Builders of small conveyors, packaging machines and gates need a slow, strong drive that fits beside a machine frame. They want a right-angle worm gearbox that takes a 90 W, 1,400 rpm flange motor and slips over the machine's own shaft. It is bolted down, or hangs on that shaft with a torque arm. It runs about a shift a day, either way round and mostly at half load, indoors among dust and splashes at -5 to 40 °C, in any position and without oil changes.

It must replace other size 030 boxes, so these sizes are fixed:
- Motor IEC 63 B14: face 90 mm, spigot 60 j6, four M5 on 75 mm, shaft 11 x 23 mm with a 4 mm key. Its axis lies 30 mm above the output axis, its face 55 mm from it.
- Machine shaft 14 mm with a 5 mm key, held over 63 mm.
- M6 foot bolts on 54 x 44 mm, 40 mm below and 57 mm above the output axis, and on 71 x 44 mm, 40 mm behind it.
- Side faces 58 mm apart, each with a 55 mm spigot and four M6 on 65 mm.

The maker has machining, gear cutting, heat treatment, grinding (but no thread grinder), sheet-metal work and coating. It buys castings, forgings, mouldings and catalogue parts.

| Target | Value |
|---|---|
| Yearly volume | 50,000 |
| Ratio | 50:1 |
| Output torque, sustained | 15 Nm or more |
| Radial load on the output, within the box's length | 800 N |
| Load held at rest, motor off, no vibration | 15 Nm |
| Free play at the output | 1° at most |
| Overall size without motor | 100 x 115 x 130 mm at most |
| Mass with oil | 1.5 kg at most |
| Works cost without motor | €20 at most |

# The design

## What the motor puts through the box

The motor gives 90 W at 1,400 rpm, which is 0.61 Nm. I expect an efficiency of about 0.56, so the output sees 0.61 x 50 x 0.56 = 17 Nm at 28 rpm. I design for 17 Nm, not the 15 Nm asked.

On a wheel of 22.5 mm pitch radius that is 17 / 0.0225 = 756 N, and the worm feels it as thrust, either way. With 20° flanks the gears push apart with 756 x tan 20° = 275 N. About 40 W stays in the box as heat.

## One start or two

One start on 50 teeth or two on 100 both give the ratio. The 30 mm centre distance leaves about 45 mm for the wheel, so 100 teeth would need module 0.45 instead of 0.9. Teeth half as thick would double the root stress, and they could not carry 17 Nm. One right-hand start wins.

Its lead is 2.83 mm on a pitch radius of 8.175 mm, a lead angle of 3.15°. The tangent is 0.055, below the friction I expect at rest between oiled steel and bronze, so the wheel should not drive the worm.

## Sharing the pitch between steel and bronze

The bronze tooth is the weak one. An equal split would leave its root about 1.5 mm thick. With one tooth carrying everything over the 8 mm face, the peak shear is 1.5 x 756 / (1.52 x 8) = 93 MPa, against a fatigue limit I put at 92 MPa. I take 0.3 mm off the steel thread and give it to the bronze. The root grows to about 1.8 mm and the shear falls to 78 MPa. The thread is still 1.11 mm thick at its pitch radius.

The wheel's gaps are 0.16 mm wider than the thread, for backlash.

## Getting the wheel in without a lid

A housing with a bolted side cover would be easy to fill, but the cover would have to carry a bearing, a spigot and the side mounting threads, and be sealed and located. I keep the housing in one piece and pass the wheel in through a bearing bore.

The output bearings are 25 x 47 x 8 mm, so the wheel must stay under 47 mm; it is 46.5 mm outside. A negative profile shift helps: it brings the throat to 45.45 mm, where an unshifted wheel would have 46.8 mm and hardly any rim beyond it. One 47 mm bore, cut from the right, holds both bearings. It ends at a shoulder on the left and has a circlip on the right.

## Joining the motor

A coupling needs a second shaft end in line with the motor's 23 mm one. That would move the motor face out from the required 55 to about 78 mm and make the box some 118 mm long, against 115 mm. So the motor shaft goes straight into a keyed socket in the worm. The fit slides, so the gear thrust stays out of the motor.

The socket sets the front bearing. A 17 mm journal would leave 0.9 mm of steel at the keyway's corners; a 20 mm one leaves 2.4 mm. I take a 20 x 37 x 9 mm bearing there and a 12 x 32 x 10 mm one at the rear.

The motor flange is a separate piece. Cast on the housing it would save four screws and an O-ring, but the front bearing would need another retainer. As a separate piece it centres in the 37 mm bearing bore, backs the bearing's outer ring and carries the shaft seal. Forward thrust goes into the flange and its four M6 screws, rearward thrust into the rear circlip.

## Bronze only where it rubs

A one-piece bronze wheel and hub would need about 25 cm³ more bronze, some 0.2 kg. The cost aim rules that out. The hub is cast iron with a CuSn12 rim pressed on 0.03 mm tight, between a collar and a circlip. A 5 x 5 x 12 mm key backs the press fit. If the key took all the torque, 17 Nm at 15 mm radius is 1,130 N on 7 x 2.2 mm of its side, or 73 MPa, about half the bronze's yield stress.

## Making 50,000 a year

- **Housing and flange:** pressure die cast in aluminium A380. Sand-cast iron with the same walls would add roughly 0.8 kg and break the mass limit. The housing's die opens along the output axis, with four slides for the front, rear, top and underside. Cores have draft, and machined faces get about 0.5 mm of stock. Three fins round the drum add cooling surface. The housing is powder coated, with seats and threads masked.
- **Worm:** turned from 31CrMoV9 bar and nitrided. Carburised steel distorts in the quench and would want its thread ground, which we cannot do. Nitriding needs no quench, so the thread is only polished; the bearing seats are ground.
- **Hub:** sand cast solid, turned, broached and ground.
- **Rim:** turned from cast bronze tube, then hobbed by radial feed with a cutter shaped like the worm.
- **Rating plate:** blanked from aluminium strip.

Bearings, seals, circlips, shims, key, end cap, O-ring, screws, nuts and oil plug are catalogue parts.

## Closing it for life

Any mounting position means no breather. Three lip seals, an O-ring, a rear cap and a taper plug close in 0.04 L of synthetic oil. I expect about 0.3 bar inside when warm.

## Order of assembly

1. Put the key, rim, circlip and both bearings on the hub. Slide the set in from the right; fit shim and circlip.
2. Press the front bearing on the worm. Feed the worm in 3 mm above its place, lower it into mesh and screw it home by five turns. Five leads are 14.1 mm, which keeps the bearing just outside the housing while the worm drops.
3. Press on the rear bearing, supporting the worm's nose.
4. Fit the flange with its O-ring, motor screws and transit nuts. Tighten the four M6 screws, with threadlocker.
5. Pick the rear shim for 0.1 mm of end play and fit the circlip.
6. Press in seals and cap, fill with oil, close the plug and glue on the plate.

## Check against the brief

| Target | Verdict |
|---|---|
| 50,000 a year | The processes suit it; machine hours are still to be worked out |
| 50:1 | Met: one start, 50 teeth |
| 15 Nm sustained | Root strength met at 17 Nm, 78 against 92 MPa; contact pressure not shown (see below); oil temperature to be worked out before release; tooth wear and heating to be tested |
| 800 N radial | Met: with the gear forces about 1.6 kN at most. One bearing alone, rated about 8 kN, would last 125 million turns, over 70,000 h |
| 15 Nm held at rest | To be tested; the lead angle favours it |
| Play 1° | To be tested: 0.16 backlash + 0.1 end play = 0.26 mm at 22.5 mm, or 0.7°, but bearing clearance and gear tolerances add to it and must be summed first |
| 100 x 115 x 130 mm | Met: 90 x 101 x 115 mm with transit screws |
| 1.5 kg | Met: about 1.2 kg |
| €20 | Not costed, and must be before release; the small bronze rim, die castings and unground thread serve it |
| Fixed interfaces | Met: motor face at 55 mm, recess 60.03 mm, socket 11.02 mm; hub 14 x 63 mm; feet on 54 x 44 and 71 x 44 mm; side faces 58 mm apart, with M6 for a torque arm |
| Tightness in any position | To be tested, with dust and splashes |
| Lubrication in any position, -5 to 40 °C, no oil changes | Not shown: oil grade and life to be settled, then tested |

Weak spots:
- Contact pressure on the bronze is close to its limit, an estimated 420 against 425 MPa. This stays open until calculated exactly; if it fails, the rim needs a stronger bronze. A stronger IEC 63 motor fits, but must not be loaded beyond 17 Nm.
- At a constant 17 Nm the front worm bearing lasts only about 3,000 h: (6.4 kN / 1 kN)³ = 260 million turns at 84,000 an hour. At half load it is several times that. The brief names no life, so the buyer must still say if this is enough; if not, the bearing needs a higher rating.
- The box is no brake. Vibration can let a load creep, and friction falls once the gears move. Where a gate or hanging load could hurt someone, the box is released only for a motor with a spring-applied brake that can hold the load alone. The machine builder buys the motor and its brake, so a sheet packed with each box must state this condition; it isn't among the pieces yet.
- The flange's top screw hole has 1 mm of wall under the upper mounting face. Its strength under the tightened screw is to be calculated; if too low, the hole must move.
- The motor screws come out only with the flange off.

design.py (build123d, millimetres) builds the pieces and their assembly, and ends with product, the parts list, where each made piece names the folder of its shop programs. Its other words: bodies: what moves as one, the first standing still; joins: how the copies of a body hold; joints: a tree, each at 0 in the pose drawn; couples: gears, screws, belts and cables; order: each copy with the way it comes from, and how far; show: about six seconds of the product at work; stands: false if it is held, hung or bolted down; mounted: what a wall, door or bench holds; yearly: how many are made in a year; spec: the ratings, loads, sizes and flows of such a product; lead: screwed in along its way; fills: oil, gas, sand, potting or vacuum in a vessel, not drawn.

FILE: design.py
"""Worm gear reducer, size 030, 50:1, with an IEC 63 B14 motor flange and a hollow output shaft."""
from math import atan, degrees, hypot, pi, radians, sqrt, tan

from build123d import *


# Layout, from the output axis
CENTRES, BASE, TOP, END = 30, 40, 57, 40
STOCK, DRAFT, CORE_DRAFT, WALL = 0.5, 1, 1.3, 3
CORNER_R, ROOT_R, EDGE = 3, 0.8, 0.5  # cast corners, cast fillets, broken edges

# Gear pair: one right-hand start
MODULE, TEETH, SHIFT, PRESSURE, BACKLASH = 0.9, 50, -0.75, 20, 0.16
LEAD, TOOTH_H = pi * MODULE, 2.25 * MODULE
WHEEL_R = MODULE * TEETH / 2
WORM_R = CENTRES - WHEEL_R - SHIFT * MODULE
WORM_TIP_R, THROAT_D = WORM_R + MODULE, 2 * (CENTRES - WORM_R + MODULE)
HELIX = degrees(atan(MODULE / 2 / WORM_R))
THINNING = 0.3  # comes off the steel thread and goes to the bronze teeth
THREAD_ROOT_W, GAP_R, THROAT_R = 0.6 + THINNING, 0.3, 10
HOB_R = WORM_R + TOOTH_H - MODULE  # the wheel's hob is a copy of the worm, higher by the tip clearance

# Bearings and seals: bore, outside, width
FRONT_D, FRONT_OD, FRONT_W = 20, 37, 9  # 61904
REAR_D, REAR_OD, REAR_W = 12, 32, 10  # 6201
OUT_D, OUT_OD, OUT_W = 25, 47, 8  # 16005
FRONT_AT, REAR_AT, OUT_AT = 26, 23, 14  # their inner faces
BEARING_GRIP, BEARING_PLAY, END_PLAY = 0.01, 0.01, 0.1  # k5 journals, H7 bores
UNDERCUT_W, UNDERCUT_DEEP = 2, 0.2  # run-outs for grinding
IN_SEAL_OD, SEAL_W, SEAL_GRIP = 30, 7, 0.2  # DIN 3760
CAP_W, SEAL_SUNK, SEAL_STOP_D = 5, 0.3, 27
LEAD_IN, LEAD_IN_R = 0.7, 0.4  # 30 degree mouths of seal bores
REAR_CLIP_T, REAR_CLIP_W, REAR_GROOVE_D = 1.2, 3.2, 33.7  # DIN 472
OUT_CLIP_T, OUT_CLIP_W, OUT_GROOVE_D = 1.75, 4.4, 49.5  # DIN 472
SHIM_T, SHIM_W, SHIM_PLAY = 0.3, 5, 0.2  # DIN 988
REAR_CLIP_AT, OUT_CLIP_AT = REAR_AT + REAR_W + SHIM_T, OUT_AT + OUT_W + SHIM_T
REAR_FLOOR = REAR_AT - SHIM_T

# Housing: side faces and feet of a worm box 030
SIDE, SPIGOT_END, SPIGOT_D, DRUM_D = 29, 31.5, 55, 58
SIDE_PCD, LUG_D, LUG_ROOT_W, SIDE_HOLE_L, SIDE_THREAD_L = 65, 11, 14, 12.5, 11
FOOT_IN, FOOT_OUT, FOOT_L, FOOT_T = 16, 28, 20, 5.5  # edges from the middle, length, thickness
SLOT_W, SLOT_X, SLOT_AT = 6.5, 22, 13  # bolts on 54 x 44
SPOT_D, SPOT_H, SPOT_STOCK = 13, 3, 0.3  # spot faces for ISO 7089 M6 washers
LEG_L, LEG_WAIST = 17, 22.5
LEG_RISE, SPLAY_OUT, SPLAY_IN = 30, 25, 17  # degrees
GUSSET_X, GUSSET_AT, GUSSET_KNEE_X, POCKET_X = 10, 16.5, 13.4, 15
WEB_T, WEB_L, WEB_NOTCH, WEB_NOTCH_W = 2.5, 30, 5, 22
DENT_W, DENT_L, DENT_R, DENT_X, DENT_AT, DENT_DEEP, DENT_LEAN = 5, 9, 1.2, 21.5, 2, 2, 16
BOSS_D, BOSS_L, BOSS_Y, BOSS_Z = 10, 12, -28.5, -23
FIN_R, FIN_PITCH, FIN_ROOT_W, FIN_TIP_W = 33, 7, 2.4, 1.8
BARREL_D, TUNNEL_D, TUNNEL_END, SHOULDER_D = 39, 32.6, 20, 42
REAR_SHOULDER_D, BACKING_X, BACKING_R = 27, 13, 8
NECK_D, NECK_BOSS_D, NECK_R, NECK_L = 44, 13.4, 10, 20
NECK_HOLE_L, NECK_THREAD_L = 14.5, 13
SCALLOP_D, SCALLOP_AT, SCALLOP_DEEP = 19, 41.5, 2.5
PAD_W, PAD_L, PAD_H, PAD_Z = 21, 47, 7, 52.5
PLUG_D, PLUG_PITCH, PLUG_L, PLUG_KEY = 8, 1, 8, 4  # DIN 906
PORT_Y, PORT_Z, PORT_BOSS_D, PORT_L = 13, 55.5, 17, 11
PLATE_W, PLATE_L, PLATE_T, PLATE_R, PLATE_Y = 15, 22, 0.46, 1.5, -8
M6, M6_CORE, M6_CLEAR, M5, M5_CLEAR = 6, 5, 6.6, 5, 5.5

# Motor flange, IEC 63 B14; heights from its seat on the housing
FLANGE_D, FLANGE_H, FLANGE_T, MOTOR_PCD = 90, 15, 6, 75
RECESS_D, RECESS_Z, RECESS_CHAMFER = 60.03, 11, 0.8  # H8 for the motor's 60 j6 spigot
POCKET_IN_R, POCKET_OUT_R, POCKET_DEEP, RIM_GAP = 33, 42.4, 1.5, 9.5
RIB_L, RIB_W, RIB_FROM, RIB_ANGLE = 20, 3, 32.3, 33
LAND_D, EJECTOR_D, EJECTOR_AT = 11.2, 5.6, 8.3
TROUGH_R, TROUGH_Z, SEAL_BOSS_R, SEAL_BOSS_Z = 24, 5, 17, 7.5
TROUGH_RIB = (TROUGH_Z, 8, 3.2), (RECESS_Z - 0.2, 3, 2.2)  # height, length and width at foot and top
MARK_D, MARK_H, MARK_R, MARK_ANGLE = 4.5, 0.6, 19.5, 22
SCREW_PCD, WELL_D = 46, 11.2
PILOT_D, PILOT_L = FRONT_OD - 0.04, END - FRONT_AT - FRONT_W
ORING_D, ORING_CORD, GLAND_D, GLAND_W, GLAND_Z = 33.5, 1.8, 34.2, 2.5, -2.25

# Worm; lengths from the wheel's axis
WORM_NOSE, WORM_TURN = 50.5, 12  # its end, and its keyway's angle from upright
SOCKET_D, SOCKET_KEY_W, SOCKET_KEY_H = 11.02, 4, 1.8  # F7 for an IEC 63 shaft, DIN 6885
SOCKET_END, RELIEF_D, RELIEF_W = 31, 15, 3
THREAD_END, THREAD_SLOPE, THREAD_TURNS, SHANK_D, COLLAR_W = 10, 4, 12, 13, 1.5
FRONT_COLLAR_D, REAR_COLLAR_D, CENTRE_D = 23, 16, 4
WORM_TAIL = REAR_AT + REAR_W + 0.5

# Wheel
BORE_D, KEY_W, KEY_H = 14, 5, 2.3  # keyed hub 14, DIN 6885
RIM_D, RIM_W, RIM_BORE, RIM_GRIP = 46.5, 14, 28, 0.03
FACE_W, RIM_BOSS_D, RIM_SIDE_D = 8, 42, 38  # width of the teeth, and the tapered boss on each side
RIM_CLIP_T, RIM_CLIP_W, RIM_GROOVE_D = 1.5, 3.2, 26.6  # DIN 471
HUB_SHOULDER_D, HUB_COLLAR_D, HUB_COLLAR_W = 27.9, 33, 3
KEY_L, KEYSEAT_DEEP = 12, 3

UP = (Align.CENTER, Align.CENTER, Align.MIN)
DOWN = (Align.CENTER, Align.CENTER, Align.MAX)


def slope(angle):
    return tan(radians(angle))


def turned(*outline):
    """An outline of (radius, height) revolved about Z; a third number rounds that corner."""
    with BuildPart() as body:
        with BuildSketch(Plane.XZ) as section:
            Polygon(*[p[:2] for p in outline], align=None)
            for r, z, radius in (p for p in outline if len(p) == 3):
                fillet(section.vertices().sort_by_distance((r, z, 0))[0], radius)
        revolve(axis=Axis.Z)
    return body.part


def drafted(sketch, length, taper, radius=0):
    """A sketch extruded from its plane with draft; `radius` rounds the far end."""
    solids = []
    for face in sketch.sketch_local.faces():
        with BuildPart() as body:
            extrude(face, amount=length)
            draft(body.faces().filter_by(Plane.XY, reverse=True), Plane.XY, taper)
            if radius:
                fillet(body.faces().sort_by(Axis.Z)[-1].edges(), radius)
        solids.append(sketch.workplanes[0] * body.solid())
    return solids


def leg_outline(out, foot):
    """Side view of a leg, from the corner of the box inward; it stands `out` beyond both faces."""
    near, far = foot - out * slope(LEG_RISE), foot + LEG_L * slope(LEG_RISE)
    return [(-out, -out), (near, -out), (far, LEG_L), (LEG_L, far), (-out, near)]


# The four corners of the box, and the two soles of a corner's right foot at their bolts
LOWER_FRONT, LOWER_REAR = Pos(0, -END, -BASE), Location((0, END, -BASE), (90, 0, 0))
UPPER_FRONT, UPPER_REAR = Location((0, -END, TOP), (-90, 0, 0)), Location((0, END, TOP), (180, 0, 0))
SOLES = Plane((SLOT_X, SLOT_AT, 0), (1, 0, 0), (0, 0, 1)), Plane((SLOT_X, 0, SLOT_AT), (1, 0, 0), (0, 1, 0))


def corner(soles=SOLES):
    """Two hollow, splayed legs and the web between them, as cast. Y and Z point into the box."""
    heel, toe = (Plane((x, 0, 0), (0, 0, 1), (-1, 0, 0)) for x in (FOOT_IN + 0.3, FOOT_OUT))
    with BuildPart() as legs:
        # Inner side with its gusset, which backs the bolt pocket
        with BuildSketch(heel) as field:
            with Locations((-1, -1)):
                Rectangle(2 * END, 2 * END, align=Align.MIN)
        extrude(amount=FOOT_IN - FOOT_OUT)
        add(drafted(field, 8, 90 - SPLAY_IN))
        ridge = [(GUSSET_X, GUSSET_AT, GUSSET_AT), (GUSSET_X - 1, FOOT_L + 1, FOOT_L + 1)]
        knee = [(GUSSET_KNEE_X, y, z) for y, z in ((FOOT_T, FOOT_L - 1), (FOOT_T, FOOT_T), (FOOT_L - 1, FOOT_T))]
        ConvexPolyhedron([(heel.origin.X, y, z) for y, z in leg_outline(1, FOOT_L - 1)] + knee + ridge)
        # Outline and outer splay
        with BuildSketch(Plane.YZ.offset(GUSSET_X - 2), mode=Mode.PRIVATE) as outline:
            Polygon(*leg_outline(STOCK + 0.3, FOOT_L), align=None)
            corners = outline.vertices().sort_by_distance((0, 0, 0))
            fillet([corners[0], *corners[-2:]], CORNER_R)
        add(drafted(outline, FOOT_OUT - GUSSET_X + 2, DRAFT), mode=Mode.INTERSECT)
        with BuildSketch(toe, mode=Mode.PRIVATE) as splay:
            with Locations((FOOT_L / 2 + 0.5, FOOT_L / 2 + 0.5)):
                Rectangle(2 * END, 2 * END, 45, (Align.MIN, Align.CENTER))
        add(drafted(splay, FOOT_OUT - LEG_WAIST, 90 - SPLAY_OUT), mode=Mode.SUBTRACT)
        # Room for an M6 nut or bolt head to turn on its washer
        with BuildSketch(toe, mode=Mode.PRIVATE) as pocket:
            Polygon(*leg_outline(WALL - FOOT_T - SPOT_STOCK, FOOT_L), align=None)
            offset(amount=-WALL)
            fillet(pocket.vertices(), CORNER_R / 2)
        add(drafted(pocket, FOOT_OUT - POCKET_X, 3 * DRAFT, ROOT_R), mode=Mode.SUBTRACT)
        with BuildSketch(*[sole.offset(-1) for sole in soles]):
            r = SLOT_W / 2
            Circle(r)
            Polygon((0, r), (0, -r), (7, -r - 0.2), (7, r + 0.2), align=None)
        extrude(amount=FOOT_T + 2, mode=Mode.SUBTRACT)
        mirror(about=Plane.YZ)
        # Web on the diagonal
        with BuildSketch(Plane.XY.rotated((45, 0, 0))):
            half = [(WEB_NOTCH_W / 2, WEB_NOTCH), (FOOT_IN, 1.5), (FOOT_IN, WEB_L)]
            Polygon(*half, *[(-x, y) for x, y in reversed(half)], align=None)
        extrude(amount=WEB_T / 2, both=True)
    return legs.part


def spot_faces(soles=SOLES):
    """Flat seats behind a corner's bolt slots, cut from the side"""
    with BuildPart() as spots:
        with BuildSketch(*[sole.offset(FOOT_T) for sole in soles]):
            SlotCenterPoint((SPOT_D / 2, 0), (0, 0), SPOT_D)
        extrude(amount=SPOT_H)
        mirror(about=Plane.YZ)
    return spots.part


def leg_dents(out=0.5):
    """The shallow recesses on top of both lower front legs; they open toward the motor."""
    back = Plane((0, -END, FOOT_L - BASE), (1, 0, 0), (0, -slope(LEG_RISE), 1))
    lean, w = DENT_L * slope(DENT_LEAN), DENT_W / 2
    with BuildPart() as dents:
        with BuildSketch(back) as dent:
            with Locations((DENT_X, DENT_AT)):
                Polygon((-w, 0), (w, 0), (w - lean, DENT_L), (-w - lean, DENT_L), align=None)
            fillet(dent.vertices(), DENT_R)
            mirror(about=Plane.YZ)
        extrude(amount=DENT_DEEP, dir=(0, 1, 0))
        extrude(dent.sketch, amount=out, dir=(0, -1, 0))
    return dents.part


def neck():
    """Carries the flange, with a boss round each of its screws; Z points to the motor"""
    face, reach = END + STOCK, (SCREW_PCD + NECK_BOSS_D) / 2 + 1
    root = face - NECK_L
    with BuildPart() as body:
        with BuildSketch(Plane.XY.offset(root)) as outline:
            Circle(NECK_D / 2)
            with PolarLocations(SCREW_PCD / 2, 4):
                Circle(NECK_BOSS_D / 2)
            fillet(outline.vertices().sort_by_distance((0, 0, 0))[:8], NECK_R)
        add(drafted(outline, NECK_L, 2 * DRAFT))
        add(turned((BARREL_D / 2, root), (reach, root), (reach, root + WALL)), mode=Mode.SUBTRACT)
        # The bosses stay within the side faces and the top mounting face
        with Locations((0, TOP + STOCK - CENTRES)):
            Box(2 * SIDE, 2 * reach, 2 * END, align=(Align.CENTER, Align.MAX, Align.MIN), mode=Mode.INTERSECT)
    return body.part


def housing_blank():
    """The outside of the casting with its stock. X is the output axis; the motor is toward -Y."""
    drum_r, drum_end = DRUM_D / 2, SPIGOT_END + STOCK
    end_r = drum_r - drum_end * slope(1.5 * DRAFT)
    with BuildPart() as boss:  # undrilled boss on the front web
        with Locations(Location((0, BOSS_Y, BOSS_Z), (-90, 0, 0))):
            add(turned((0, 0), (BOSS_D / 2, 0, EDGE), (BOSS_D / 2 + BOSS_L * slope(3 * DRAFT), BOSS_L), (0, BOSS_L)))
        split(bisect_by=Plane.XY.rotated((45, 0, 0)))
    with BuildPart() as lugs:  # four on each side face
        with BuildSketch(Plane.YZ) as lug:
            with PolarLocations(SIDE_PCD / 2, 4):
                Circle(LUG_D / 2)
                Polygon((0, -LUG_D / 2), (0, LUG_D / 2), (-M6, LUG_ROOT_W / 2), (-M6, -LUG_ROOT_W / 2), align=None)
        add(drafted(lug, SIDE + STOCK, DRAFT))
        with Locations(Plane.YZ):
            add(turned((OUT_OD / 2, 0), (END, 0), (END, FOOT_IN), (OUT_OD / 2, FOOT_IN - WALL)), mode=Mode.SUBTRACT)
        mirror(about=Plane.YZ)
    legs = corner()
    with BuildPart() as blank:
        # Drum round the wheel
        with Locations(Plane.YZ):
            add(turned((0, -drum_end), (end_r, -drum_end), (drum_r, 0), (end_r, drum_end), (0, drum_end)))
        # Barrel round the worm
        with Locations(Plane((0, END + STOCK, CENTRES), z_dir=(0, -1, 0))):
            barrel_l = 2 * END - NECK_L + 2 * WALL
            Cone(BARREL_D / 2, BARREL_D / 2 + barrel_l * slope(DRAFT), barrel_l, align=UP)
        fillet(blank.edges(Select.NEW), ROOT_R)
        # Lower legs
        with Locations(LOWER_FRONT, LOWER_REAR):
            add(legs)
        fillet(blank.edges(Select.NEW), ROOT_R)
        add(lugs.part)
        fillet(blank.edges(Select.NEW), ROOT_R)
        add(boss.part)
        add(TO_MOTOR * neck())
        # Upper legs
        add(UPPER_REAR * legs)
        add(UPPER_FRONT * corner(SOLES[1:]))
        # Pad for the rating plate and boss for the oil plug
        with BuildSketch(Plane.XY.offset(PAD_Z - PAD_H)) as pad:
            RectangleRounded(PAD_W, PAD_L, CORNER_R)
        add(drafted(pad, PAD_H, 4 * DRAFT, ROOT_R))
        with BuildSketch(Plane((0, PORT_Y, PORT_Z - PAD_H))) as port:
            Circle(PORT_BOSS_D / 2)
        add(drafted(port, PAD_H, 4 * DRAFT, ROOT_R))
        fillet(blank.edges(Select.NEW), ROOT_R)
        # Cooling fins round the drum
        with Locations(*[Plane.YZ.offset(i * FIN_PITCH) for i in (-1, 0, 1)]):
            root, tip = FIN_ROOT_W / 2, FIN_TIP_W / 2
            add(turned((end_r, -root), (FIN_R, -tip, EDGE), (FIN_R, tip, EDGE), (end_r, root)))
    return blank.part


def worm_tunnel():
    """The cored room round the worm, along Z toward the motor; it stays as cast."""
    mouth = TUNNEL_D / 2 + (TUNNEL_END + END) * slope(CORE_DRAFT)
    flare = (TUNNEL_END + BACKING_R) * slope(CORE_DRAFT)
    with BuildPart() as tunnel:
        add(turned((0, -TUNNEL_END), (TUNNEL_D / 2, -TUNNEL_END, ROOT_R), (mouth, END), (0, END)))
        # A rib on each side keeps a full wall behind the top M6 of the side face
        with Locations((0, SIDE_PCD / 2 - CENTRES)), PolarLocations(BACKING_X + BACKING_R, 2):
            add(turned((0, -TUNNEL_END), (BACKING_R + flare, -TUNNEL_END), (BACKING_R, BACKING_R, CORNER_R), (0, BACKING_R)),
                mode=Mode.SUBTRACT)
    return tunnel.part


def seat(d, floor, mouth):
    """A bearing or seal bore along Z with a lead-in at its mouth."""
    r = (d + BEARING_PLAY) / 2
    return turned((0, floor), (r, floor), (r, mouth - LEAD_IN), (r + LEAD_IN_R, mouth), (0, mouth))


def ring(bore, outside, width, z=0):
    return turned((bore / 2, z), (outside / 2, z), (outside / 2, z + width), (bore / 2, z + width))


# The housing's four ways out, each along its own Z
TO_MOTOR, TO_REAR = Location((0, 0, CENTRES), (90, 0, 0)), Location((0, 0, CENTRES), (-90, 0, 0))
TO_RIGHT, TO_LEFT = Rot(0, 90, 0), Rot(0, -90, 0)
OUT_SEAL_AT = SPIGOT_END - SEAL_SUNK - SEAL_W


def make_housing():
    with BuildPart() as housing:
        add(housing_blank())
        with Locations((0, 0, -BASE)):
            Box(2 * SPIGOT_END, 2 * END, BASE + TOP, align=UP, mode=Mode.INTERSECT)
        with PolarLocations(0, 2):
            add(leg_dents(), mode=Mode.SUBTRACT)
        with Locations(LOWER_FRONT, LOWER_REAR, UPPER_REAR):
            add(spot_faces(), mode=Mode.SUBTRACT)
        add(UPPER_FRONT * spot_faces(SOLES[1:]), mode=Mode.SUBTRACT)
        # Side faces with spigot, seal seat and four M6
        with Locations(TO_RIGHT, TO_LEFT):
            add(ring(SPIGOT_D, 2 * END, WALL, SIDE), mode=Mode.SUBTRACT)
            add(seat(OUT_OD, OUT_SEAL_AT, SPIGOT_END), mode=Mode.SUBTRACT)
            with Locations((0, 0, SIDE)), PolarLocations(SIDE_PCD / 2, 4):
                Cylinder(M6 / 2, SIDE_THREAD_L, align=DOWN, mode=Mode.SUBTRACT)
                Cylinder(M6_CORE / 2, SIDE_HOLE_L, align=DOWN, mode=Mode.SUBTRACT)
        # Wheel bore: a shoulder on the left, a circlip on the right
        with Locations(TO_RIGHT):
            Cylinder(SHOULDER_D / 2, 2 * SIDE, mode=Mode.SUBTRACT)
            add(seat(OUT_OD, -OUT_AT - OUT_W, SPIGOT_END), mode=Mode.SUBTRACT)
            add(ring(OUT_D, OUT_GROOVE_D, OUT_CLIP_T + END_PLAY, OUT_CLIP_AT), mode=Mode.SUBTRACT)
        # Worm bores and the flange's four M6; the top one has 1 of wall under the mounting face
        with Locations(TO_MOTOR):
            add(worm_tunnel(), mode=Mode.SUBTRACT)
            add(seat(FRONT_OD, FRONT_AT - END_PLAY, END), mode=Mode.SUBTRACT)
            with Locations((0, 0, END)), PolarLocations(SCREW_PCD / 2, 4):
                Cylinder(M6 / 2, NECK_THREAD_L, align=DOWN, mode=Mode.SUBTRACT)
                Cylinder(M6_CORE / 2, NECK_HOLE_L, align=DOWN, mode=Mode.SUBTRACT)
            # Scallops let the upper motor screws draw back below the motor face
            with Locations((0, 0, END)), PolarLocations(SCALLOP_AT, 2, 45, 180):
                Cylinder(SCALLOP_D / 2, SCALLOP_DEEP, align=DOWN, mode=Mode.SUBTRACT)
        # The rear bearing lies between a shoulder and a circlip
        with Locations(TO_REAR):
            add(seat(REAR_OD, REAR_FLOOR, END), mode=Mode.SUBTRACT)
            add(ring(0, REAR_SHOULDER_D, REAR_W, TUNNEL_END - 1), mode=Mode.SUBTRACT)
            add(ring(REAR_D, REAR_GROOVE_D, REAR_CLIP_T + END_PLAY, REAR_CLIP_AT), mode=Mode.SUBTRACT)
        # Oil port M8x1
        with Locations((0, PORT_Y, PORT_Z)):
            Hole(PLUG_D / 2, PORT_L)
    return housing.part


def flange_casting():
    """The flange with its stock. Z points to the motor, from the seat on the housing."""
    face, back, floor = FLANGE_H + STOCK, FLANGE_H - FLANGE_T, RECESS_Z + STOCK
    rim, recess, pilot, bore = FLANGE_D / 2 + STOCK, RECESS_D / 2 - STOCK, FRONT_OD / 2 + STOCK, IN_SEAL_OD / 2 - STOCK
    stop = SEAL_STOP_D / 2 - STOCK
    with BuildPart() as casting:
        add(turned((stop - 0.1, -PILOT_L - STOCK), (pilot - 0.1, -PILOT_L - STOCK), (pilot + 0.1, -STOCK, ROOT_R),
                   (TROUGH_R + 1, -STOCK), (TROUGH_R + WALL, RECESS_Z - WALL, 1.5), (recess + 2, RECESS_Z - WALL, 1),
                   (recess + 3, back), (rim + 0.1, back), (rim - 0.1, face), (recess + 0.1, face), (recess - 0.2, floor),
                   (bore + 0.4, floor), (bore - 0.15, STOCK, EDGE), (stop + 0.2, STOCK)))
        # Bosses behind the screw wells
        with Locations((0, 0, -STOCK)), PolarLocations(SCREW_PCD / 2, 4):
            Cone(WELL_D / 2, WELL_D / 2 + WALL, back, align=UP)
        # Trough round the seal boss, with four screw wells
        add(turned((0, SEAL_BOSS_Z + STOCK), (SEAL_BOSS_R, SEAL_BOSS_Z + STOCK), (SEAL_BOSS_R + 0.2, TROUGH_Z, 0.5),
                   (TROUGH_R - 1.2, TROUGH_Z, ROOT_R), (TROUGH_R, floor), (0, floor)), mode=Mode.SUBTRACT)
        with PolarLocations(SCREW_PCD / 2, 4):
            add(turned((0, TROUGH_Z), (WELL_D / 2 - 0.3, TROUGH_Z), (WELL_D / 2, floor), (0, floor)), mode=Mode.SUBTRACT)
        # Four sloping ribs and four ejector marks in it
        with BuildPart(mode=Mode.PRIVATE) as rib:
            for z, length, width in TROUGH_RIB:
                with BuildSketch(Plane.XY.offset(z)):
                    SlotOverall(length, width, align=(Align.MAX, Align.CENTER))
            loft(ruled=True)
        with PolarLocations(TROUGH_R + 2, 4, 45):
            add(rib.part)
        with Locations((0, 0, TROUGH_Z)), PolarLocations(MARK_R, 4, MARK_ANGLE):
            Cylinder(MARK_D / 2, MARK_H, align=UP)
        # Pockets between the ribs, bolt lands and ejector pads of the face
        with BuildSketch(Plane.XY.offset(face).reverse()) as pockets:
            Circle(POCKET_OUT_R)
            Rectangle(FLANGE_D + 6, RIM_GAP)
            Circle(POCKET_IN_R, mode=Mode.SUBTRACT)
            with PolarLocations(RIB_FROM, 4):
                for way in (-1, 1):
                    Rectangle(RIB_L, RIB_W, way * (90 - RIB_ANGLE), (Align.MIN, Align.CENTER), Mode.SUBTRACT)
            with PolarLocations(MOTOR_PCD / 2, 4, 45):
                Circle(LAND_D / 2, mode=Mode.SUBTRACT)
                with PolarLocations(-EJECTOR_AT, 2, 90):
                    Circle(EJECTOR_D / 2, mode=Mode.SUBTRACT)
            fillet(pockets.vertices(), ROOT_R)
        add(drafted(pockets, POCKET_DEEP + STOCK, 5, 0.4), mode=Mode.SUBTRACT)
    return casting.part


def make_motor_flange():
    rim, recess, pilot, bore, stop = FLANGE_D / 2, RECESS_D / 2, PILOT_D / 2, IN_SEAL_OD / 2, SEAL_STOP_D / 2
    with BuildPart() as flange:
        add(flange_casting())
        # Turned faces: pilot, seat, rim, motor face, recess, and seal bore with its stop
        add(turned((stop, 1 - PILOT_L), (bore + 1, -PILOT_L), (pilot - EDGE, -PILOT_L), (pilot, EDGE - PILOT_L), (pilot, 0),
                   (rim, 0), (rim, FLANGE_H - 0.3), (rim - 0.3, FLANGE_H), (recess + RECESS_CHAMFER, FLANGE_H),
                   (recess, FLANGE_H - RECESS_CHAMFER), (recess, RECESS_Z + EDGE), (recess - EDGE, RECESS_Z),
                   (SEAL_BOSS_R + 1, RECESS_Z), (SEAL_BOSS_R + 1, SEAL_BOSS_Z), (bore + LEAD_IN_R, SEAL_BOSS_Z),
                   (bore, SEAL_BOSS_Z - LEAD_IN), (bore, 0), (stop, 0)), mode=Mode.INTERSECT)
        add(ring(GLAND_D, FRONT_OD, GLAND_W, GLAND_Z - GLAND_W / 2), mode=Mode.SUBTRACT)
        with PolarLocations(SCREW_PCD / 2, 4):
            Hole(M6_CLEAR / 2)
        with PolarLocations(MOTOR_PCD / 2, 4, 45):
            Hole(M5_CLEAR / 2)
    return flange.part


def undercut(r, shoulder, stock):
    """The run-out for the grinding wheel where a journal meets its shoulder"""
    floor = r - stock - UNDERCUT_DEEP
    return [(r, shoulder + UNDERCUT_W), (floor, shoulder + UNDERCUT_W / 2), (floor, shoulder)]


def worm_outline(stock=0):
    """Tail and nose halves of the shaft, each from its end to the large collar; `stock` is left for grinding."""
    rear, front, shank = (REAR_D + BEARING_GRIP) / 2 + stock, (FRONT_D + BEARING_GRIP) / 2 + stock, SHANK_D / 2
    run_out = THREAD_END + THREAD_SLOPE
    tail = [(rear - EDGE - stock, -WORM_TAIL), (rear, EDGE + stock - WORM_TAIL), *[(r, -z) for r, z in undercut(rear, REAR_AT, stock)],
            (REAR_COLLAR_D / 2, -REAR_AT), (REAR_COLLAR_D / 2, COLLAR_W - REAR_AT), (shank, COLLAR_W + 3 - REAR_AT),
            (shank, -run_out), (WORM_TIP_R, -THREAD_END), (WORM_TIP_R, THREAD_END), (shank, run_out),
            (shank, FRONT_AT - COLLAR_W - 5), (FRONT_COLLAR_D / 2, FRONT_AT - COLLAR_W)]
    nose = [(front - LEAD_IN_R, WORM_NOSE), (front, WORM_NOSE - LEAD_IN), *undercut(front, FRONT_AT, stock),
            (FRONT_COLLAR_D / 2, FRONT_AT)]
    return tail, nose


def make_worm():
    tail, nose = worm_outline()
    root, socket = WORM_TIP_R - TOOTH_H, SOCKET_D / 2
    with BuildPart() as groove:
        with BuildLine():
            Helix(LEAD, LEAD, WORM_R)
        with BuildSketch(Plane.XZ):
            h, w = TOOTH_H + 0.2, THREAD_ROOT_W / 2
            top = w + h * slope(PRESSURE)
            Polygon((root, w), (root, -w), (root + h, -top), (root + h, top), align=None)
        sweep(is_frenet=True)
    with BuildPart() as worm:
        add(turned((0, CENTRE_D / 2 / slope(30) - WORM_TAIL), (CENTRE_D / 2, -WORM_TAIL), *tail, *reversed(nose),
                   (socket + EDGE, WORM_NOSE), (socket, WORM_NOSE - EDGE), (socket, SOCKET_END), (0, SOCKET_END)))
        # Keyway, with a relief for the slotting tool's chips
        with Locations((0, 0, SOCKET_END)):
            Cylinder(RELIEF_D / 2, RELIEF_W, align=UP, mode=Mode.SUBTRACT)
            Box(socket + SOCKET_KEY_H, SOCKET_KEY_W, WORM_NOSE, align=(Align.MIN, Align.CENTER, Align.MIN), mode=Mode.SUBTRACT)
        for turn in range(-THREAD_TURNS // 2, THREAD_TURNS // 2):
            with Locations((0, 0, turn * LEAD)):
                add(groove.part, mode=Mode.SUBTRACT)
    return worm.part


def hob_flank(x, z, side):
    """A point on one side of the hob's thread, at x from the wheel's axis and z along it, and the flank's slope there."""
    below = CENTRES - x
    r = hypot(below, z)
    y = side * (LEAD / 4 + (BACKLASH - THINNING) / 2 + (WORM_R - r) * slope(PRESSURE)) + MODULE / 2 * atan(z / below)
    return y, side * slope(PRESSURE) * below / r + MODULE / 2 * z / r ** 2


def flank(x, z, side):
    """The point of the wheel's flank that this point of the hob cuts: where its normal meets the pitch line."""
    y, lean = hob_flank(x, z, side)
    touch = (WHEEL_R - x) / lean
    return Vector(x, touch).rotate(Axis.Z, degrees((y - touch) / WHEEL_R))


def gap_section(z):
    """The tooth gap that lies on X, at z from the middle of the wheel."""
    root, tip = CENTRES - sqrt(HOB_R ** 2 - z ** 2), RIM_D / 2
    with BuildSketch(Plane.XY.offset(z)) as section:
        with BuildLine():
            levels = [tip + part * (root + GAP_R - tip) for part in (1, 0.85, 0.6, 0.3, 0)]
            left, right = ([flank(x, z, side) for x in levels] for side in (1, -1))
            Spline(*left)
            Spline(*right)
            Polyline(left[0], *[(root, hob_flank(root + MODULE / 2, z, side)[0]) for side in (1, -1)], right[0])
            Line(left[-1], right[-1])
        make_face()
        fillet(section.vertices().group_by(Axis.X)[0], GAP_R)
    return section.sketch


def make_wheel_rim():
    bore, tip, side = RIM_BORE / 2, RIM_D / 2, RIM_W / 2
    half = [(bore, side - EDGE), (bore + EDGE, side), (RIM_SIDE_D / 2, side), (RIM_BOSS_D / 2, FACE_W / 2), (tip, FACE_W / 2)]
    # The gaps wrap round the worm over the whole face
    with BuildPart() as gap:
        loft([gap_section(i / 3 * (FACE_W / 2 + 0.1)) for i in range(-3, 4)])
    with BuildPart() as rim:
        with BuildSketch(Plane.XZ):
            Polygon(*[(r, -z) for r, z in half], *reversed(half), align=None)
            with Locations((THROAT_D / 2 + THROAT_R, 0)):
                Circle(THROAT_R, mode=Mode.SUBTRACT)
        revolve(axis=Axis.Z)
        Box(bore + KEY_H, KEY_W, RIM_W, align=(Align.MIN, Align.CENTER, Align.CENTER), mode=Mode.SUBTRACT)
        with PolarLocations(0, TEETH):
            add(gap.part, mode=Mode.SUBTRACT)
    return rim.part


def hub_outline(stock=0):
    """Left and right halves of the hub, each from its end to the collar; `stock` is left for grinding."""
    journal, shoulder, collar = (OUT_D + BEARING_GRIP) / 2 + stock, HUB_SHOULDER_D / 2, HUB_COLLAR_D / 2
    rim_seat, side = (RIM_BORE + RIM_GRIP) / 2 + stock, RIM_W / 2
    end = [(journal - LEAD_IN_R, SPIGOT_END), (journal, SPIGOT_END - LEAD_IN), *undercut(journal, OUT_AT, stock),
           (shoulder, OUT_AT)]
    left = [(r, -z) for r, z in end] + [(shoulder, -side - HUB_COLLAR_W), (collar, -side - HUB_COLLAR_W)]
    return left, end + [(shoulder, side), (rim_seat, side - EDGE), (rim_seat, -side), (collar, -side)]


def make_hub():
    left, right = hub_outline()
    mouth = [(BORE_D / 2 + EDGE, SPIGOT_END), (BORE_D / 2, SPIGOT_END - 0.3)]
    with BuildPart() as hub:
        add(turned(*left, *reversed(right), *mouth, *[(r, -z) for r, z in reversed(mouth)]))
        Box(BORE_D / 2 + KEY_H, KEY_W, 2 * SPIGOT_END, align=(Align.MIN, Align.CENTER, Align.CENTER), mode=Mode.SUBTRACT)
        add(ring(RIM_GROOVE_D, HUB_COLLAR_D, RIM_CLIP_T + END_PLAY, RIM_W / 2), mode=Mode.SUBTRACT)
        # Seat of the rim's key, opposite the output keyway
        with BuildSketch(Plane.YZ.offset(KEYSEAT_DEEP - RIM_BORE / 2)):
            SlotOverall(KEY_L, KEY_W, rotation=90)
        extrude(amount=-KEY_W, mode=Mode.SUBTRACT)
    return hub.part


def make_rating_plate():
    with BuildPart() as plate:
        with BuildSketch():
            RectangleRounded(PLATE_W, PLATE_L, PLATE_R)
        extrude(amount=PLATE_T)
    return plate.part


# Bought parts

def make_key():
    with BuildPart() as key:
        with BuildSketch(Plane.YZ):
            SlotOverall(KEY_L, KEY_W, rotation=90)
        extrude(amount=-KEY_W)
    return key.part


def make_bearing(bore, outside, width):
    # Inner ring with its raceway, and outer ring with its balls and cage as one solid
    wall, r = 0.16 * (outside - bore), outside / 2
    race, lip = bore / 2 + wall, r - wall
    groove = [(race, 0.25 * width), (race - wall / 4, 0.4 * width), (race - wall / 4, 0.6 * width), (race, 0.75 * width)]
    cage = [(x + 0.05, z) for x, z in ((race, 0.3), *groove, (race, width - 0.3))]
    outer = turned((lip, 0.3), (lip, 0), (r, 0, 0.3), (r, width, 0.3), (lip, width), (lip, width - 0.3), *reversed(cage))
    return turned((bore / 2, 0, 0.3), (race, 0), *groove, (race, width), (bore / 2, width, 0.3)), outer


def make_seal(bore, outside):
    """Open toward the oil at z = 0; the sealing lip presses on the shaft and the dust lip touches it."""
    r, rim, w = bore / 2, (outside + SEAL_GRIP) / 2, SEAL_W
    return turned((rim - 1.5, 0), (rim, 0, 0.5), (rim, w, 0.4), (rim - 0.9, w), (rim - 1.1, w - 0.2), (r + 2.1, w - 0.2),
                  (r + 1.9, w), (r + 1.2, w), (r + 0.8, w - 0.8), (r, w - 0.6), (r, w - 1), (r + 0.6, w - 2), (r - 0.2, 2.2),
                  (r - 0.2, 1.8), (r + 0.6, 1), (r + 2, 1), (r + 2, w - 1.8), (rim - 1.5, w - 1.8))


def make_end_cap():
    r = (REAR_OD + SEAL_GRIP) / 2
    return turned((r - 1.5, 0), (r, 0, 0.5), (r, CAP_W, 0.4), (0, CAP_W), (0, CAP_W - 1.5), (r - 1.5, CAP_W - 1.5))


def make_shim(outside):
    return ring(outside - 2 * SHIM_W, outside - SHIM_PLAY, SHIM_T)


def make_circlip(groove, thickness, width):
    r = groove / 2
    with BuildPart() as clip:
        with BuildSketch():
            Circle(r)
            with Locations((width / 5, 0)):
                Circle(r - 0.8 * width, mode=Mode.SUBTRACT)
            with Locations((r - 3.2, 4), (r - 3.2, -4)):
                Circle(2.5)
                Circle(1.1, mode=Mode.SUBTRACT)
            with Locations((r, 0)):
                Rectangle(12, 4, mode=Mode.SUBTRACT)
        extrude(amount=thickness)
    return clip.part


def make_shaft_circlip(groove, thickness, width):
    r = groove / 2
    with BuildPart() as clip:
        with BuildSketch():
            with Locations((-width / 5, 0)):
                Circle(r + 0.8 * width)
            with Locations((r + 2, 3), (r + 2, -3)):
                Circle(2.4)
                Circle(1, mode=Mode.SUBTRACT)
            Circle(r, mode=Mode.SUBTRACT)
            with Locations((r, 0)):
                Rectangle(12, 2, mode=Mode.SUBTRACT)
        extrude(amount=thickness)
    return clip.part


def make_o_ring():
    with BuildPart() as o_ring:
        Torus((ORING_D + ORING_CORD) / 2, ORING_CORD / 2)
    return o_ring.part


def make_socket_screw(d, length, head_d, head_h, key):
    with BuildPart() as screw:
        Cylinder(head_d / 2, head_h, align=UP)
        Cylinder(d / 2, length, align=DOWN)
        ends = screw.edges().filter_by(GeomType.CIRCLE).sort_by(Axis.Z)
        chamfer([ends[0], ends[-1]], EDGE)
        with BuildSketch(Plane.XY.offset(head_h)):
            RegularPolygon(key / 2, 6, major_radius=False)
        extrude(amount=-3.3, mode=Mode.SUBTRACT)
    return screw.part


def make_oil_plug():
    with BuildPart() as plug:
        Cylinder(PLUG_D / 2, PLUG_L, align=DOWN)
        chamfer(plug.edges().filter_by(GeomType.CIRCLE), 0.3)
        with BuildSketch():
            RegularPolygon(PLUG_KEY / 2, 6, major_radius=False)
        extrude(amount=-PLUG_L / 2, mode=Mode.SUBTRACT)
    return plug.part


def hexagon(flats, height):
    with BuildPart() as head:
        Cylinder(flats / 2 + 0.7, height, align=UP)
        chamfer(head.edges().filter_by(GeomType.CIRCLE), 0.75)
        with BuildSketch():
            RegularPolygon(flats / 2, 6, major_radius=False)
        extrude(amount=height, mode=Mode.INTERSECT)
    return head.part


def make_hex_screw(d, length, flats, head_h):
    with BuildPart() as screw:
        add(hexagon(flats, head_h))
        Cylinder(d / 2, length, align=DOWN)
        chamfer(screw.edges().sort_by(Axis.Z)[0], EDGE)
    return screw.part


def make_nut(d, flats, height):
    with BuildPart() as nut:
        add(hexagon(flats, height))
        Hole(d / 2)
    return nut.part


if __name__ == "__main__":
    box = Pos(0, 0, BASE)
    front, rear, right, left = box * TO_MOTOR, box * TO_REAR, box * TO_RIGHT, box * TO_LEFT
    flange = front * Pos(0, 0, END)
    wheel = right * Rot(0, 0, 180 - WORM_TURN / TEETH)
    wells = [flange * p * Rot(0, 0, 30) for p in PolarLocations(SCREW_PCD / 2, 4, rotate=False)]
    lands = [flange * p * Rot(0, 0, 30) for p in PolarLocations(MOTOR_PCD / 2, 4, 45, rotate=False)]
    front_inner, front_outer = make_bearing(FRONT_D, FRONT_OD, FRONT_W)
    rear_inner, rear_outer = make_bearing(REAR_D, REAR_OD, REAR_W)
    out_inner, out_outer = make_bearing(OUT_D, OUT_OD, OUT_W)
    out_seal = make_seal(OUT_D, OUT_OD)
    flange_screw = make_socket_screw(M6, length=16, head_d=10, head_h=6, key=5)
    motor_screw = make_hex_screw(M5, length=12, flats=8, head_h=3.5)
    motor_nut = make_nut(M5, flats=8, height=4.7)
    assembly = Compound(children=[
        box * make_housing(),  # Housing-1
        flange * make_motor_flange(),  # Motor flange-1
        front * Rot(0, 0, 90 + WORM_TURN) * make_worm(),  # Worm-1
        wheel * make_hub(),  # Hub-1
        wheel * Rot(0, 0, 180) * make_wheel_rim(),  # Wheel rim-1
        wheel * Pos(KEYSEAT_DEEP - RIM_BORE / 2, 0, 0) * make_key(),  # Rim key-1
        wheel * Pos(0, 0, RIM_W / 2) * make_shaft_circlip(RIM_GROOVE_D, RIM_CLIP_T, RIM_CLIP_W),  # Rim circlip-1
        front * Pos(0, 0, FRONT_AT) * front_inner,  # Front bearing inner-1
        front * Pos(0, 0, FRONT_AT) * front_outer,  # Front bearing outer-1
        rear * Pos(0, 0, REAR_AT) * rear_inner,  # Rear bearing inner-1
        rear * Pos(0, 0, REAR_AT) * rear_outer,  # Rear bearing outer-1
        *[side * Pos(0, 0, OUT_AT) * out_inner for side in (left, right)],  # Output bearing inner
        *[side * Pos(0, 0, OUT_AT) * out_outer for side in (left, right)],  # Output bearing outer
        rear * Pos(0, 0, REAR_AT + REAR_W) * make_shim(REAR_OD),  # Rear shim-1
        right * Pos(0, 0, OUT_AT + OUT_W) * make_shim(OUT_OD),  # Output shim-1
        rear * Pos(0, 0, REAR_CLIP_AT) * make_circlip(REAR_GROOVE_D, REAR_CLIP_T, REAR_CLIP_W),  # Rear circlip-1
        right * Pos(0, 0, OUT_CLIP_AT) * make_circlip(OUT_GROOVE_D, OUT_CLIP_T, OUT_CLIP_W),  # Output circlip-1
        flange * make_seal(FRONT_D, IN_SEAL_OD),  # Input seal-1
        *[side * Pos(0, 0, OUT_SEAL_AT) * out_seal for side in (left, right)],  # Output seal
        rear * Pos(0, 0, END - SEAL_SUNK - CAP_W) * make_end_cap(),  # End cap-1
        flange * Pos(0, 0, GLAND_Z) * make_o_ring(),  # O-ring-1
        *[well * Pos(0, 0, TROUGH_Z) * flange_screw for well in wells],  # Flange screw
        *[land * Location((0, 0, FLANGE_H - FLANGE_T), (180, 0, 0)) * motor_screw for land in lands],  # Motor screw
        *[land * Pos(0, 0, FLANGE_H) * motor_nut for land in lands],  # Motor nut
        box * Pos(0, PORT_Y, PORT_Z) * make_oil_plug(),  # Oil plug-1
        box * Pos(0, PLATE_Y, PAD_Z) * make_rating_plate(),  # Rating plate-1
    ])


def copies(name, count):
    return [f"{name}-{i + 1}" for i in range(count)]


def rings(name, number=1):
    return [f"{name} bearing inner-{number}", f"{name} bearing outer-{number}"]


YELLOW_ZINC = {"material": "steel", "finish": "#cdbb7a zinc steel"}
STEEL = {"material": "bearing steel 100Cr6", "finish": "steel"}
NBR = {"material": "rubber NBR", "finish": "black rubber"}
CLIP = {"material": "spring steel", "finish": "blackened steel", "flexible": True}

product = {
    "name": "Worm gear reducer 030, 50:1",
    "yearly": 50000,
    "pieces": {
        # The housing's paint is a powder coat, masked at seats and threads
        "Housing": {"folder": "housing", "material": "aluminium A380", "finish": "#c9cdd3 paint"},
        "Motor flange": {"folder": "motor_flange", "material": "aluminium A380", "finish": "aluminium"},
        "Worm": {"folder": "worm", "material": "nitriding steel 31CrMoV9", "finish": "#626366 steel"},
        "Hub": {"folder": "hub", "material": "cast iron", "finish": "steel"},
        "Wheel rim": {"folder": "wheel_rim", "material": "bronze CuSn12", "finish": "bronze"},
        "Rating plate": {"folder": "rating_plate", "material": "aluminium 1050-H14", "finish": "aluminium"},
        "Rim key": {"bought": "parallel key DIN 6885 A 5x5x12", "material": "steel C45", "finish": "steel"},
        "Front bearing inner": {"bought": "ball bearing 61904 20x37x9", **STEEL, "grams": 12},
        "Front bearing outer": {"bought": "ball bearing 61904 20x37x9", **STEEL, "grams": 25},
        "Rear bearing inner": {"bought": "BEARING 6201"},
        "Rear bearing outer": {"bought": "BEARING 6201"},
        "Output bearing inner": {"bought": "ball bearing 16005 25x47x8", **STEEL, "grams": 20},
        "Output bearing outer": {"bought": "ball bearing 16005 25x47x8", **STEEL, "grams": 40},
        "Rear shim": {"bought": "shim ring DIN 988 22x32x0.3", "material": "steel", "finish": "steel"},
        "Output shim": {"bought": "shim ring DIN 988 37x47x0.3", "material": "steel", "finish": "steel"},
        "Rim circlip": {"bought": "circlip DIN 471 28x1.5", **CLIP},
        "Rear circlip": {"bought": "circlip DIN 472 32x1.2", **CLIP},
        "Output circlip": {"bought": "circlip DIN 472 47x1.75", **CLIP},
        "Input seal": {"bought": "shaft seal DIN 3760 AS 20x30x7 NBR", **NBR},
        "Output seal": {"bought": "shaft seal DIN 3760 AS 25x47x7 NBR", **NBR},
        "End cap": {"bought": "sealing cap 32x5, NBR on steel", **NBR},
        "O-ring": {"bought": f"ORING {ORING_D}x{ORING_CORD}", **NBR},
        "Flange screw": {"bought": "ISO4762 M6x16", **YELLOW_ZINC},
        "Motor screw": {"bought": "ISO4017 M5x12", **YELLOW_ZINC},
        "Motor nut": {"bought": "ISO4032 M5", **YELLOW_ZINC},  # keeps its screw in transit; comes off for the motor
        "Oil plug": {"bought": "taper screw plug DIN 906 M8x1, coated with sealant", **YELLOW_ZINC,
                     "threads": [{"male": True, "d": PLUG_D, "pitch": PLUG_PITCH, "from": [0, 0, 0], "to": [0, 0, -PLUG_L]}]},
    },
    "bodies": {
        "case": ["Housing-1"],
        "worm": ["Worm-1", "Front bearing inner-1", "Rear bearing inner-1"],
        "wheel": ["Hub-1", "Wheel rim-1", "Rim key-1", "Rim circlip-1", *copies("Output bearing inner", 2)],
    },
    "joins": [
        *[[c, "Hub-1", "press"] for c in ("Wheel rim-1", *copies("Output bearing inner", 2))],
        *[[c, "Worm-1", "press"] for c in ("Front bearing inner-1", "Rear bearing inner-1")],
        # The outer rings slide into their H7 bores and are shut in by shoulders, pilot and circlips
        *[[c, "Housing-1", "press"] for c in ("End cap-1", *copies("Output seal", 2))],
        # The circlips are fitted with pliers and spring into their grooves
        ["Rim circlip-1", "Hub-1", "snap"],
        *[[c, "Housing-1", "snap"] for c in ("Rear circlip-1", "Output circlip-1")],
        ["Input seal-1", "Motor flange-1", "press"],
        ["Rating plate-1", "Housing-1", "glue"],
    ],
    "joints": [
        {"name": "input", "type": "hinge", "on": "case", "moves": "worm", "at": [0, 0, BASE + CENTRES], "axis": [0, 1, 0]},
        {"name": "output", "type": "hinge", "on": "case", "moves": "wheel", "at": [0, 0, BASE], "axis": [1, 0, 0]},
    ],
    "couples": [{"follows": "output", "drive": "input", "ratio": 1 / TEETH, "between": ["Wheel rim-1", "Worm-1"]}],
    "order": [
        {"put": ["Housing-1"]},
        {"group": "wheel set", "steps": [
            {"put": ["Hub-1"]},
            {"put": ["Rim key-1"], "from": [0, 0, -1], "travel": 10},
            {"put": ["Wheel rim-1"], "from": [1, 0, 0], "travel": 45},
            {"put": ["Rim circlip-1"], "from": [1, 0, 0], "travel": 30},
            {"put": rings("Output", 1), "from": [-1, 0, 0], "travel": 25},
            {"put": rings("Output", 2), "from": [1, 0, 0], "travel": 25}]},
        {"put": ["@wheel set"], "from": [1, 0, 0], "travel": 70},
        {"put": ["Output shim-1"], "from": [1, 0, 0], "travel": 15},
        {"put": ["Output circlip-1"], "from": [1, 0, 0], "travel": 15},
        {"group": "worm set", "steps": [
            {"put": ["Worm-1"]},
            {"put": rings("Front"), "from": [0, -1, 0], "travel": 30}]},
        # In above the wheel, down into mesh, and screwed home by five turns
        {"put": ["@worm set"], "path": [[0, -5 * LEAD, 0], [0, 0, 3], [0, -65, 0]], "lead": LEAD, "at": [0, 0, BASE + CENTRES]},
        {"put": rings("Rear"), "from": [0, 1, 0], "travel": 25},  # by its inner ring, with the worm's nose on the anvil
        {"group": "flange set", "steps": [
            {"put": ["Motor flange-1"]},
            {"put": ["O-ring-1"], "from": [0, 1, 0], "travel": 10},
            {"put": copies("Motor screw", 4), "from": [0, 1, 0], "travel": 30},
            {"put": copies("Motor nut", 4), "from": [0, -1, 0], "travel": 10}]},
        {"put": ["@flange set"], "from": [0, -1, 0], "travel": 25},
        {"put": copies("Flange screw", 4), "from": [0, -1, 0], "travel": 35},
        {"put": ["Rear shim-1"], "from": [0, 1, 0], "travel": 15},
        {"put": ["Rear circlip-1"], "from": [0, 1, 0], "travel": 15},
        {"put": ["Input seal-1"], "from": [0, -1, 0], "travel": 25},
        {"put": ["Output seal-1"], "from": [-1, 0, 0], "travel": 15},
        {"put": ["Output seal-2"], "from": [1, 0, 0], "travel": 15},
        {"put": ["End cap-1"], "from": [0, 1, 0], "travel": 15},
        {"put": ["Oil plug-1"], "from": [0, 0, 1], "travel": 35},  # after the oil
        {"put": ["Rating plate-1"], "from": [0, 0, 1], "travel": 25},
    ],
    "show": [{"move": {"input": 3600}, "seconds": 6, "steady": True}],
    "fills": [{"in": "Housing-1", "of": "synthetic oil", "litres": 0.04}],
    "stands": False,
    "mounted": ["Housing-1"],
    "spec": {
        "size": [90, 101, 115],
        "grams": 1200,
        "mates": [["Motor flange-1", "IEC 63 B14 input"], ["Worm-1", "keyed hub 11"],
                  ["Housing-1", "worm box 030"], ["Hub-1", "keyed hub 14"]],
        "work": [{"drive": "input", "by": "motor", "out": "output", "travel": 360 / TEETH, "newtons": 17000, "rated": 610}],  # N mm
        "loads": [{"joint": "output", "newton_metres": 17}, {"on": "Hub-1", "newtons": 1000, "way": [0, 0, -1]}],
    },
}
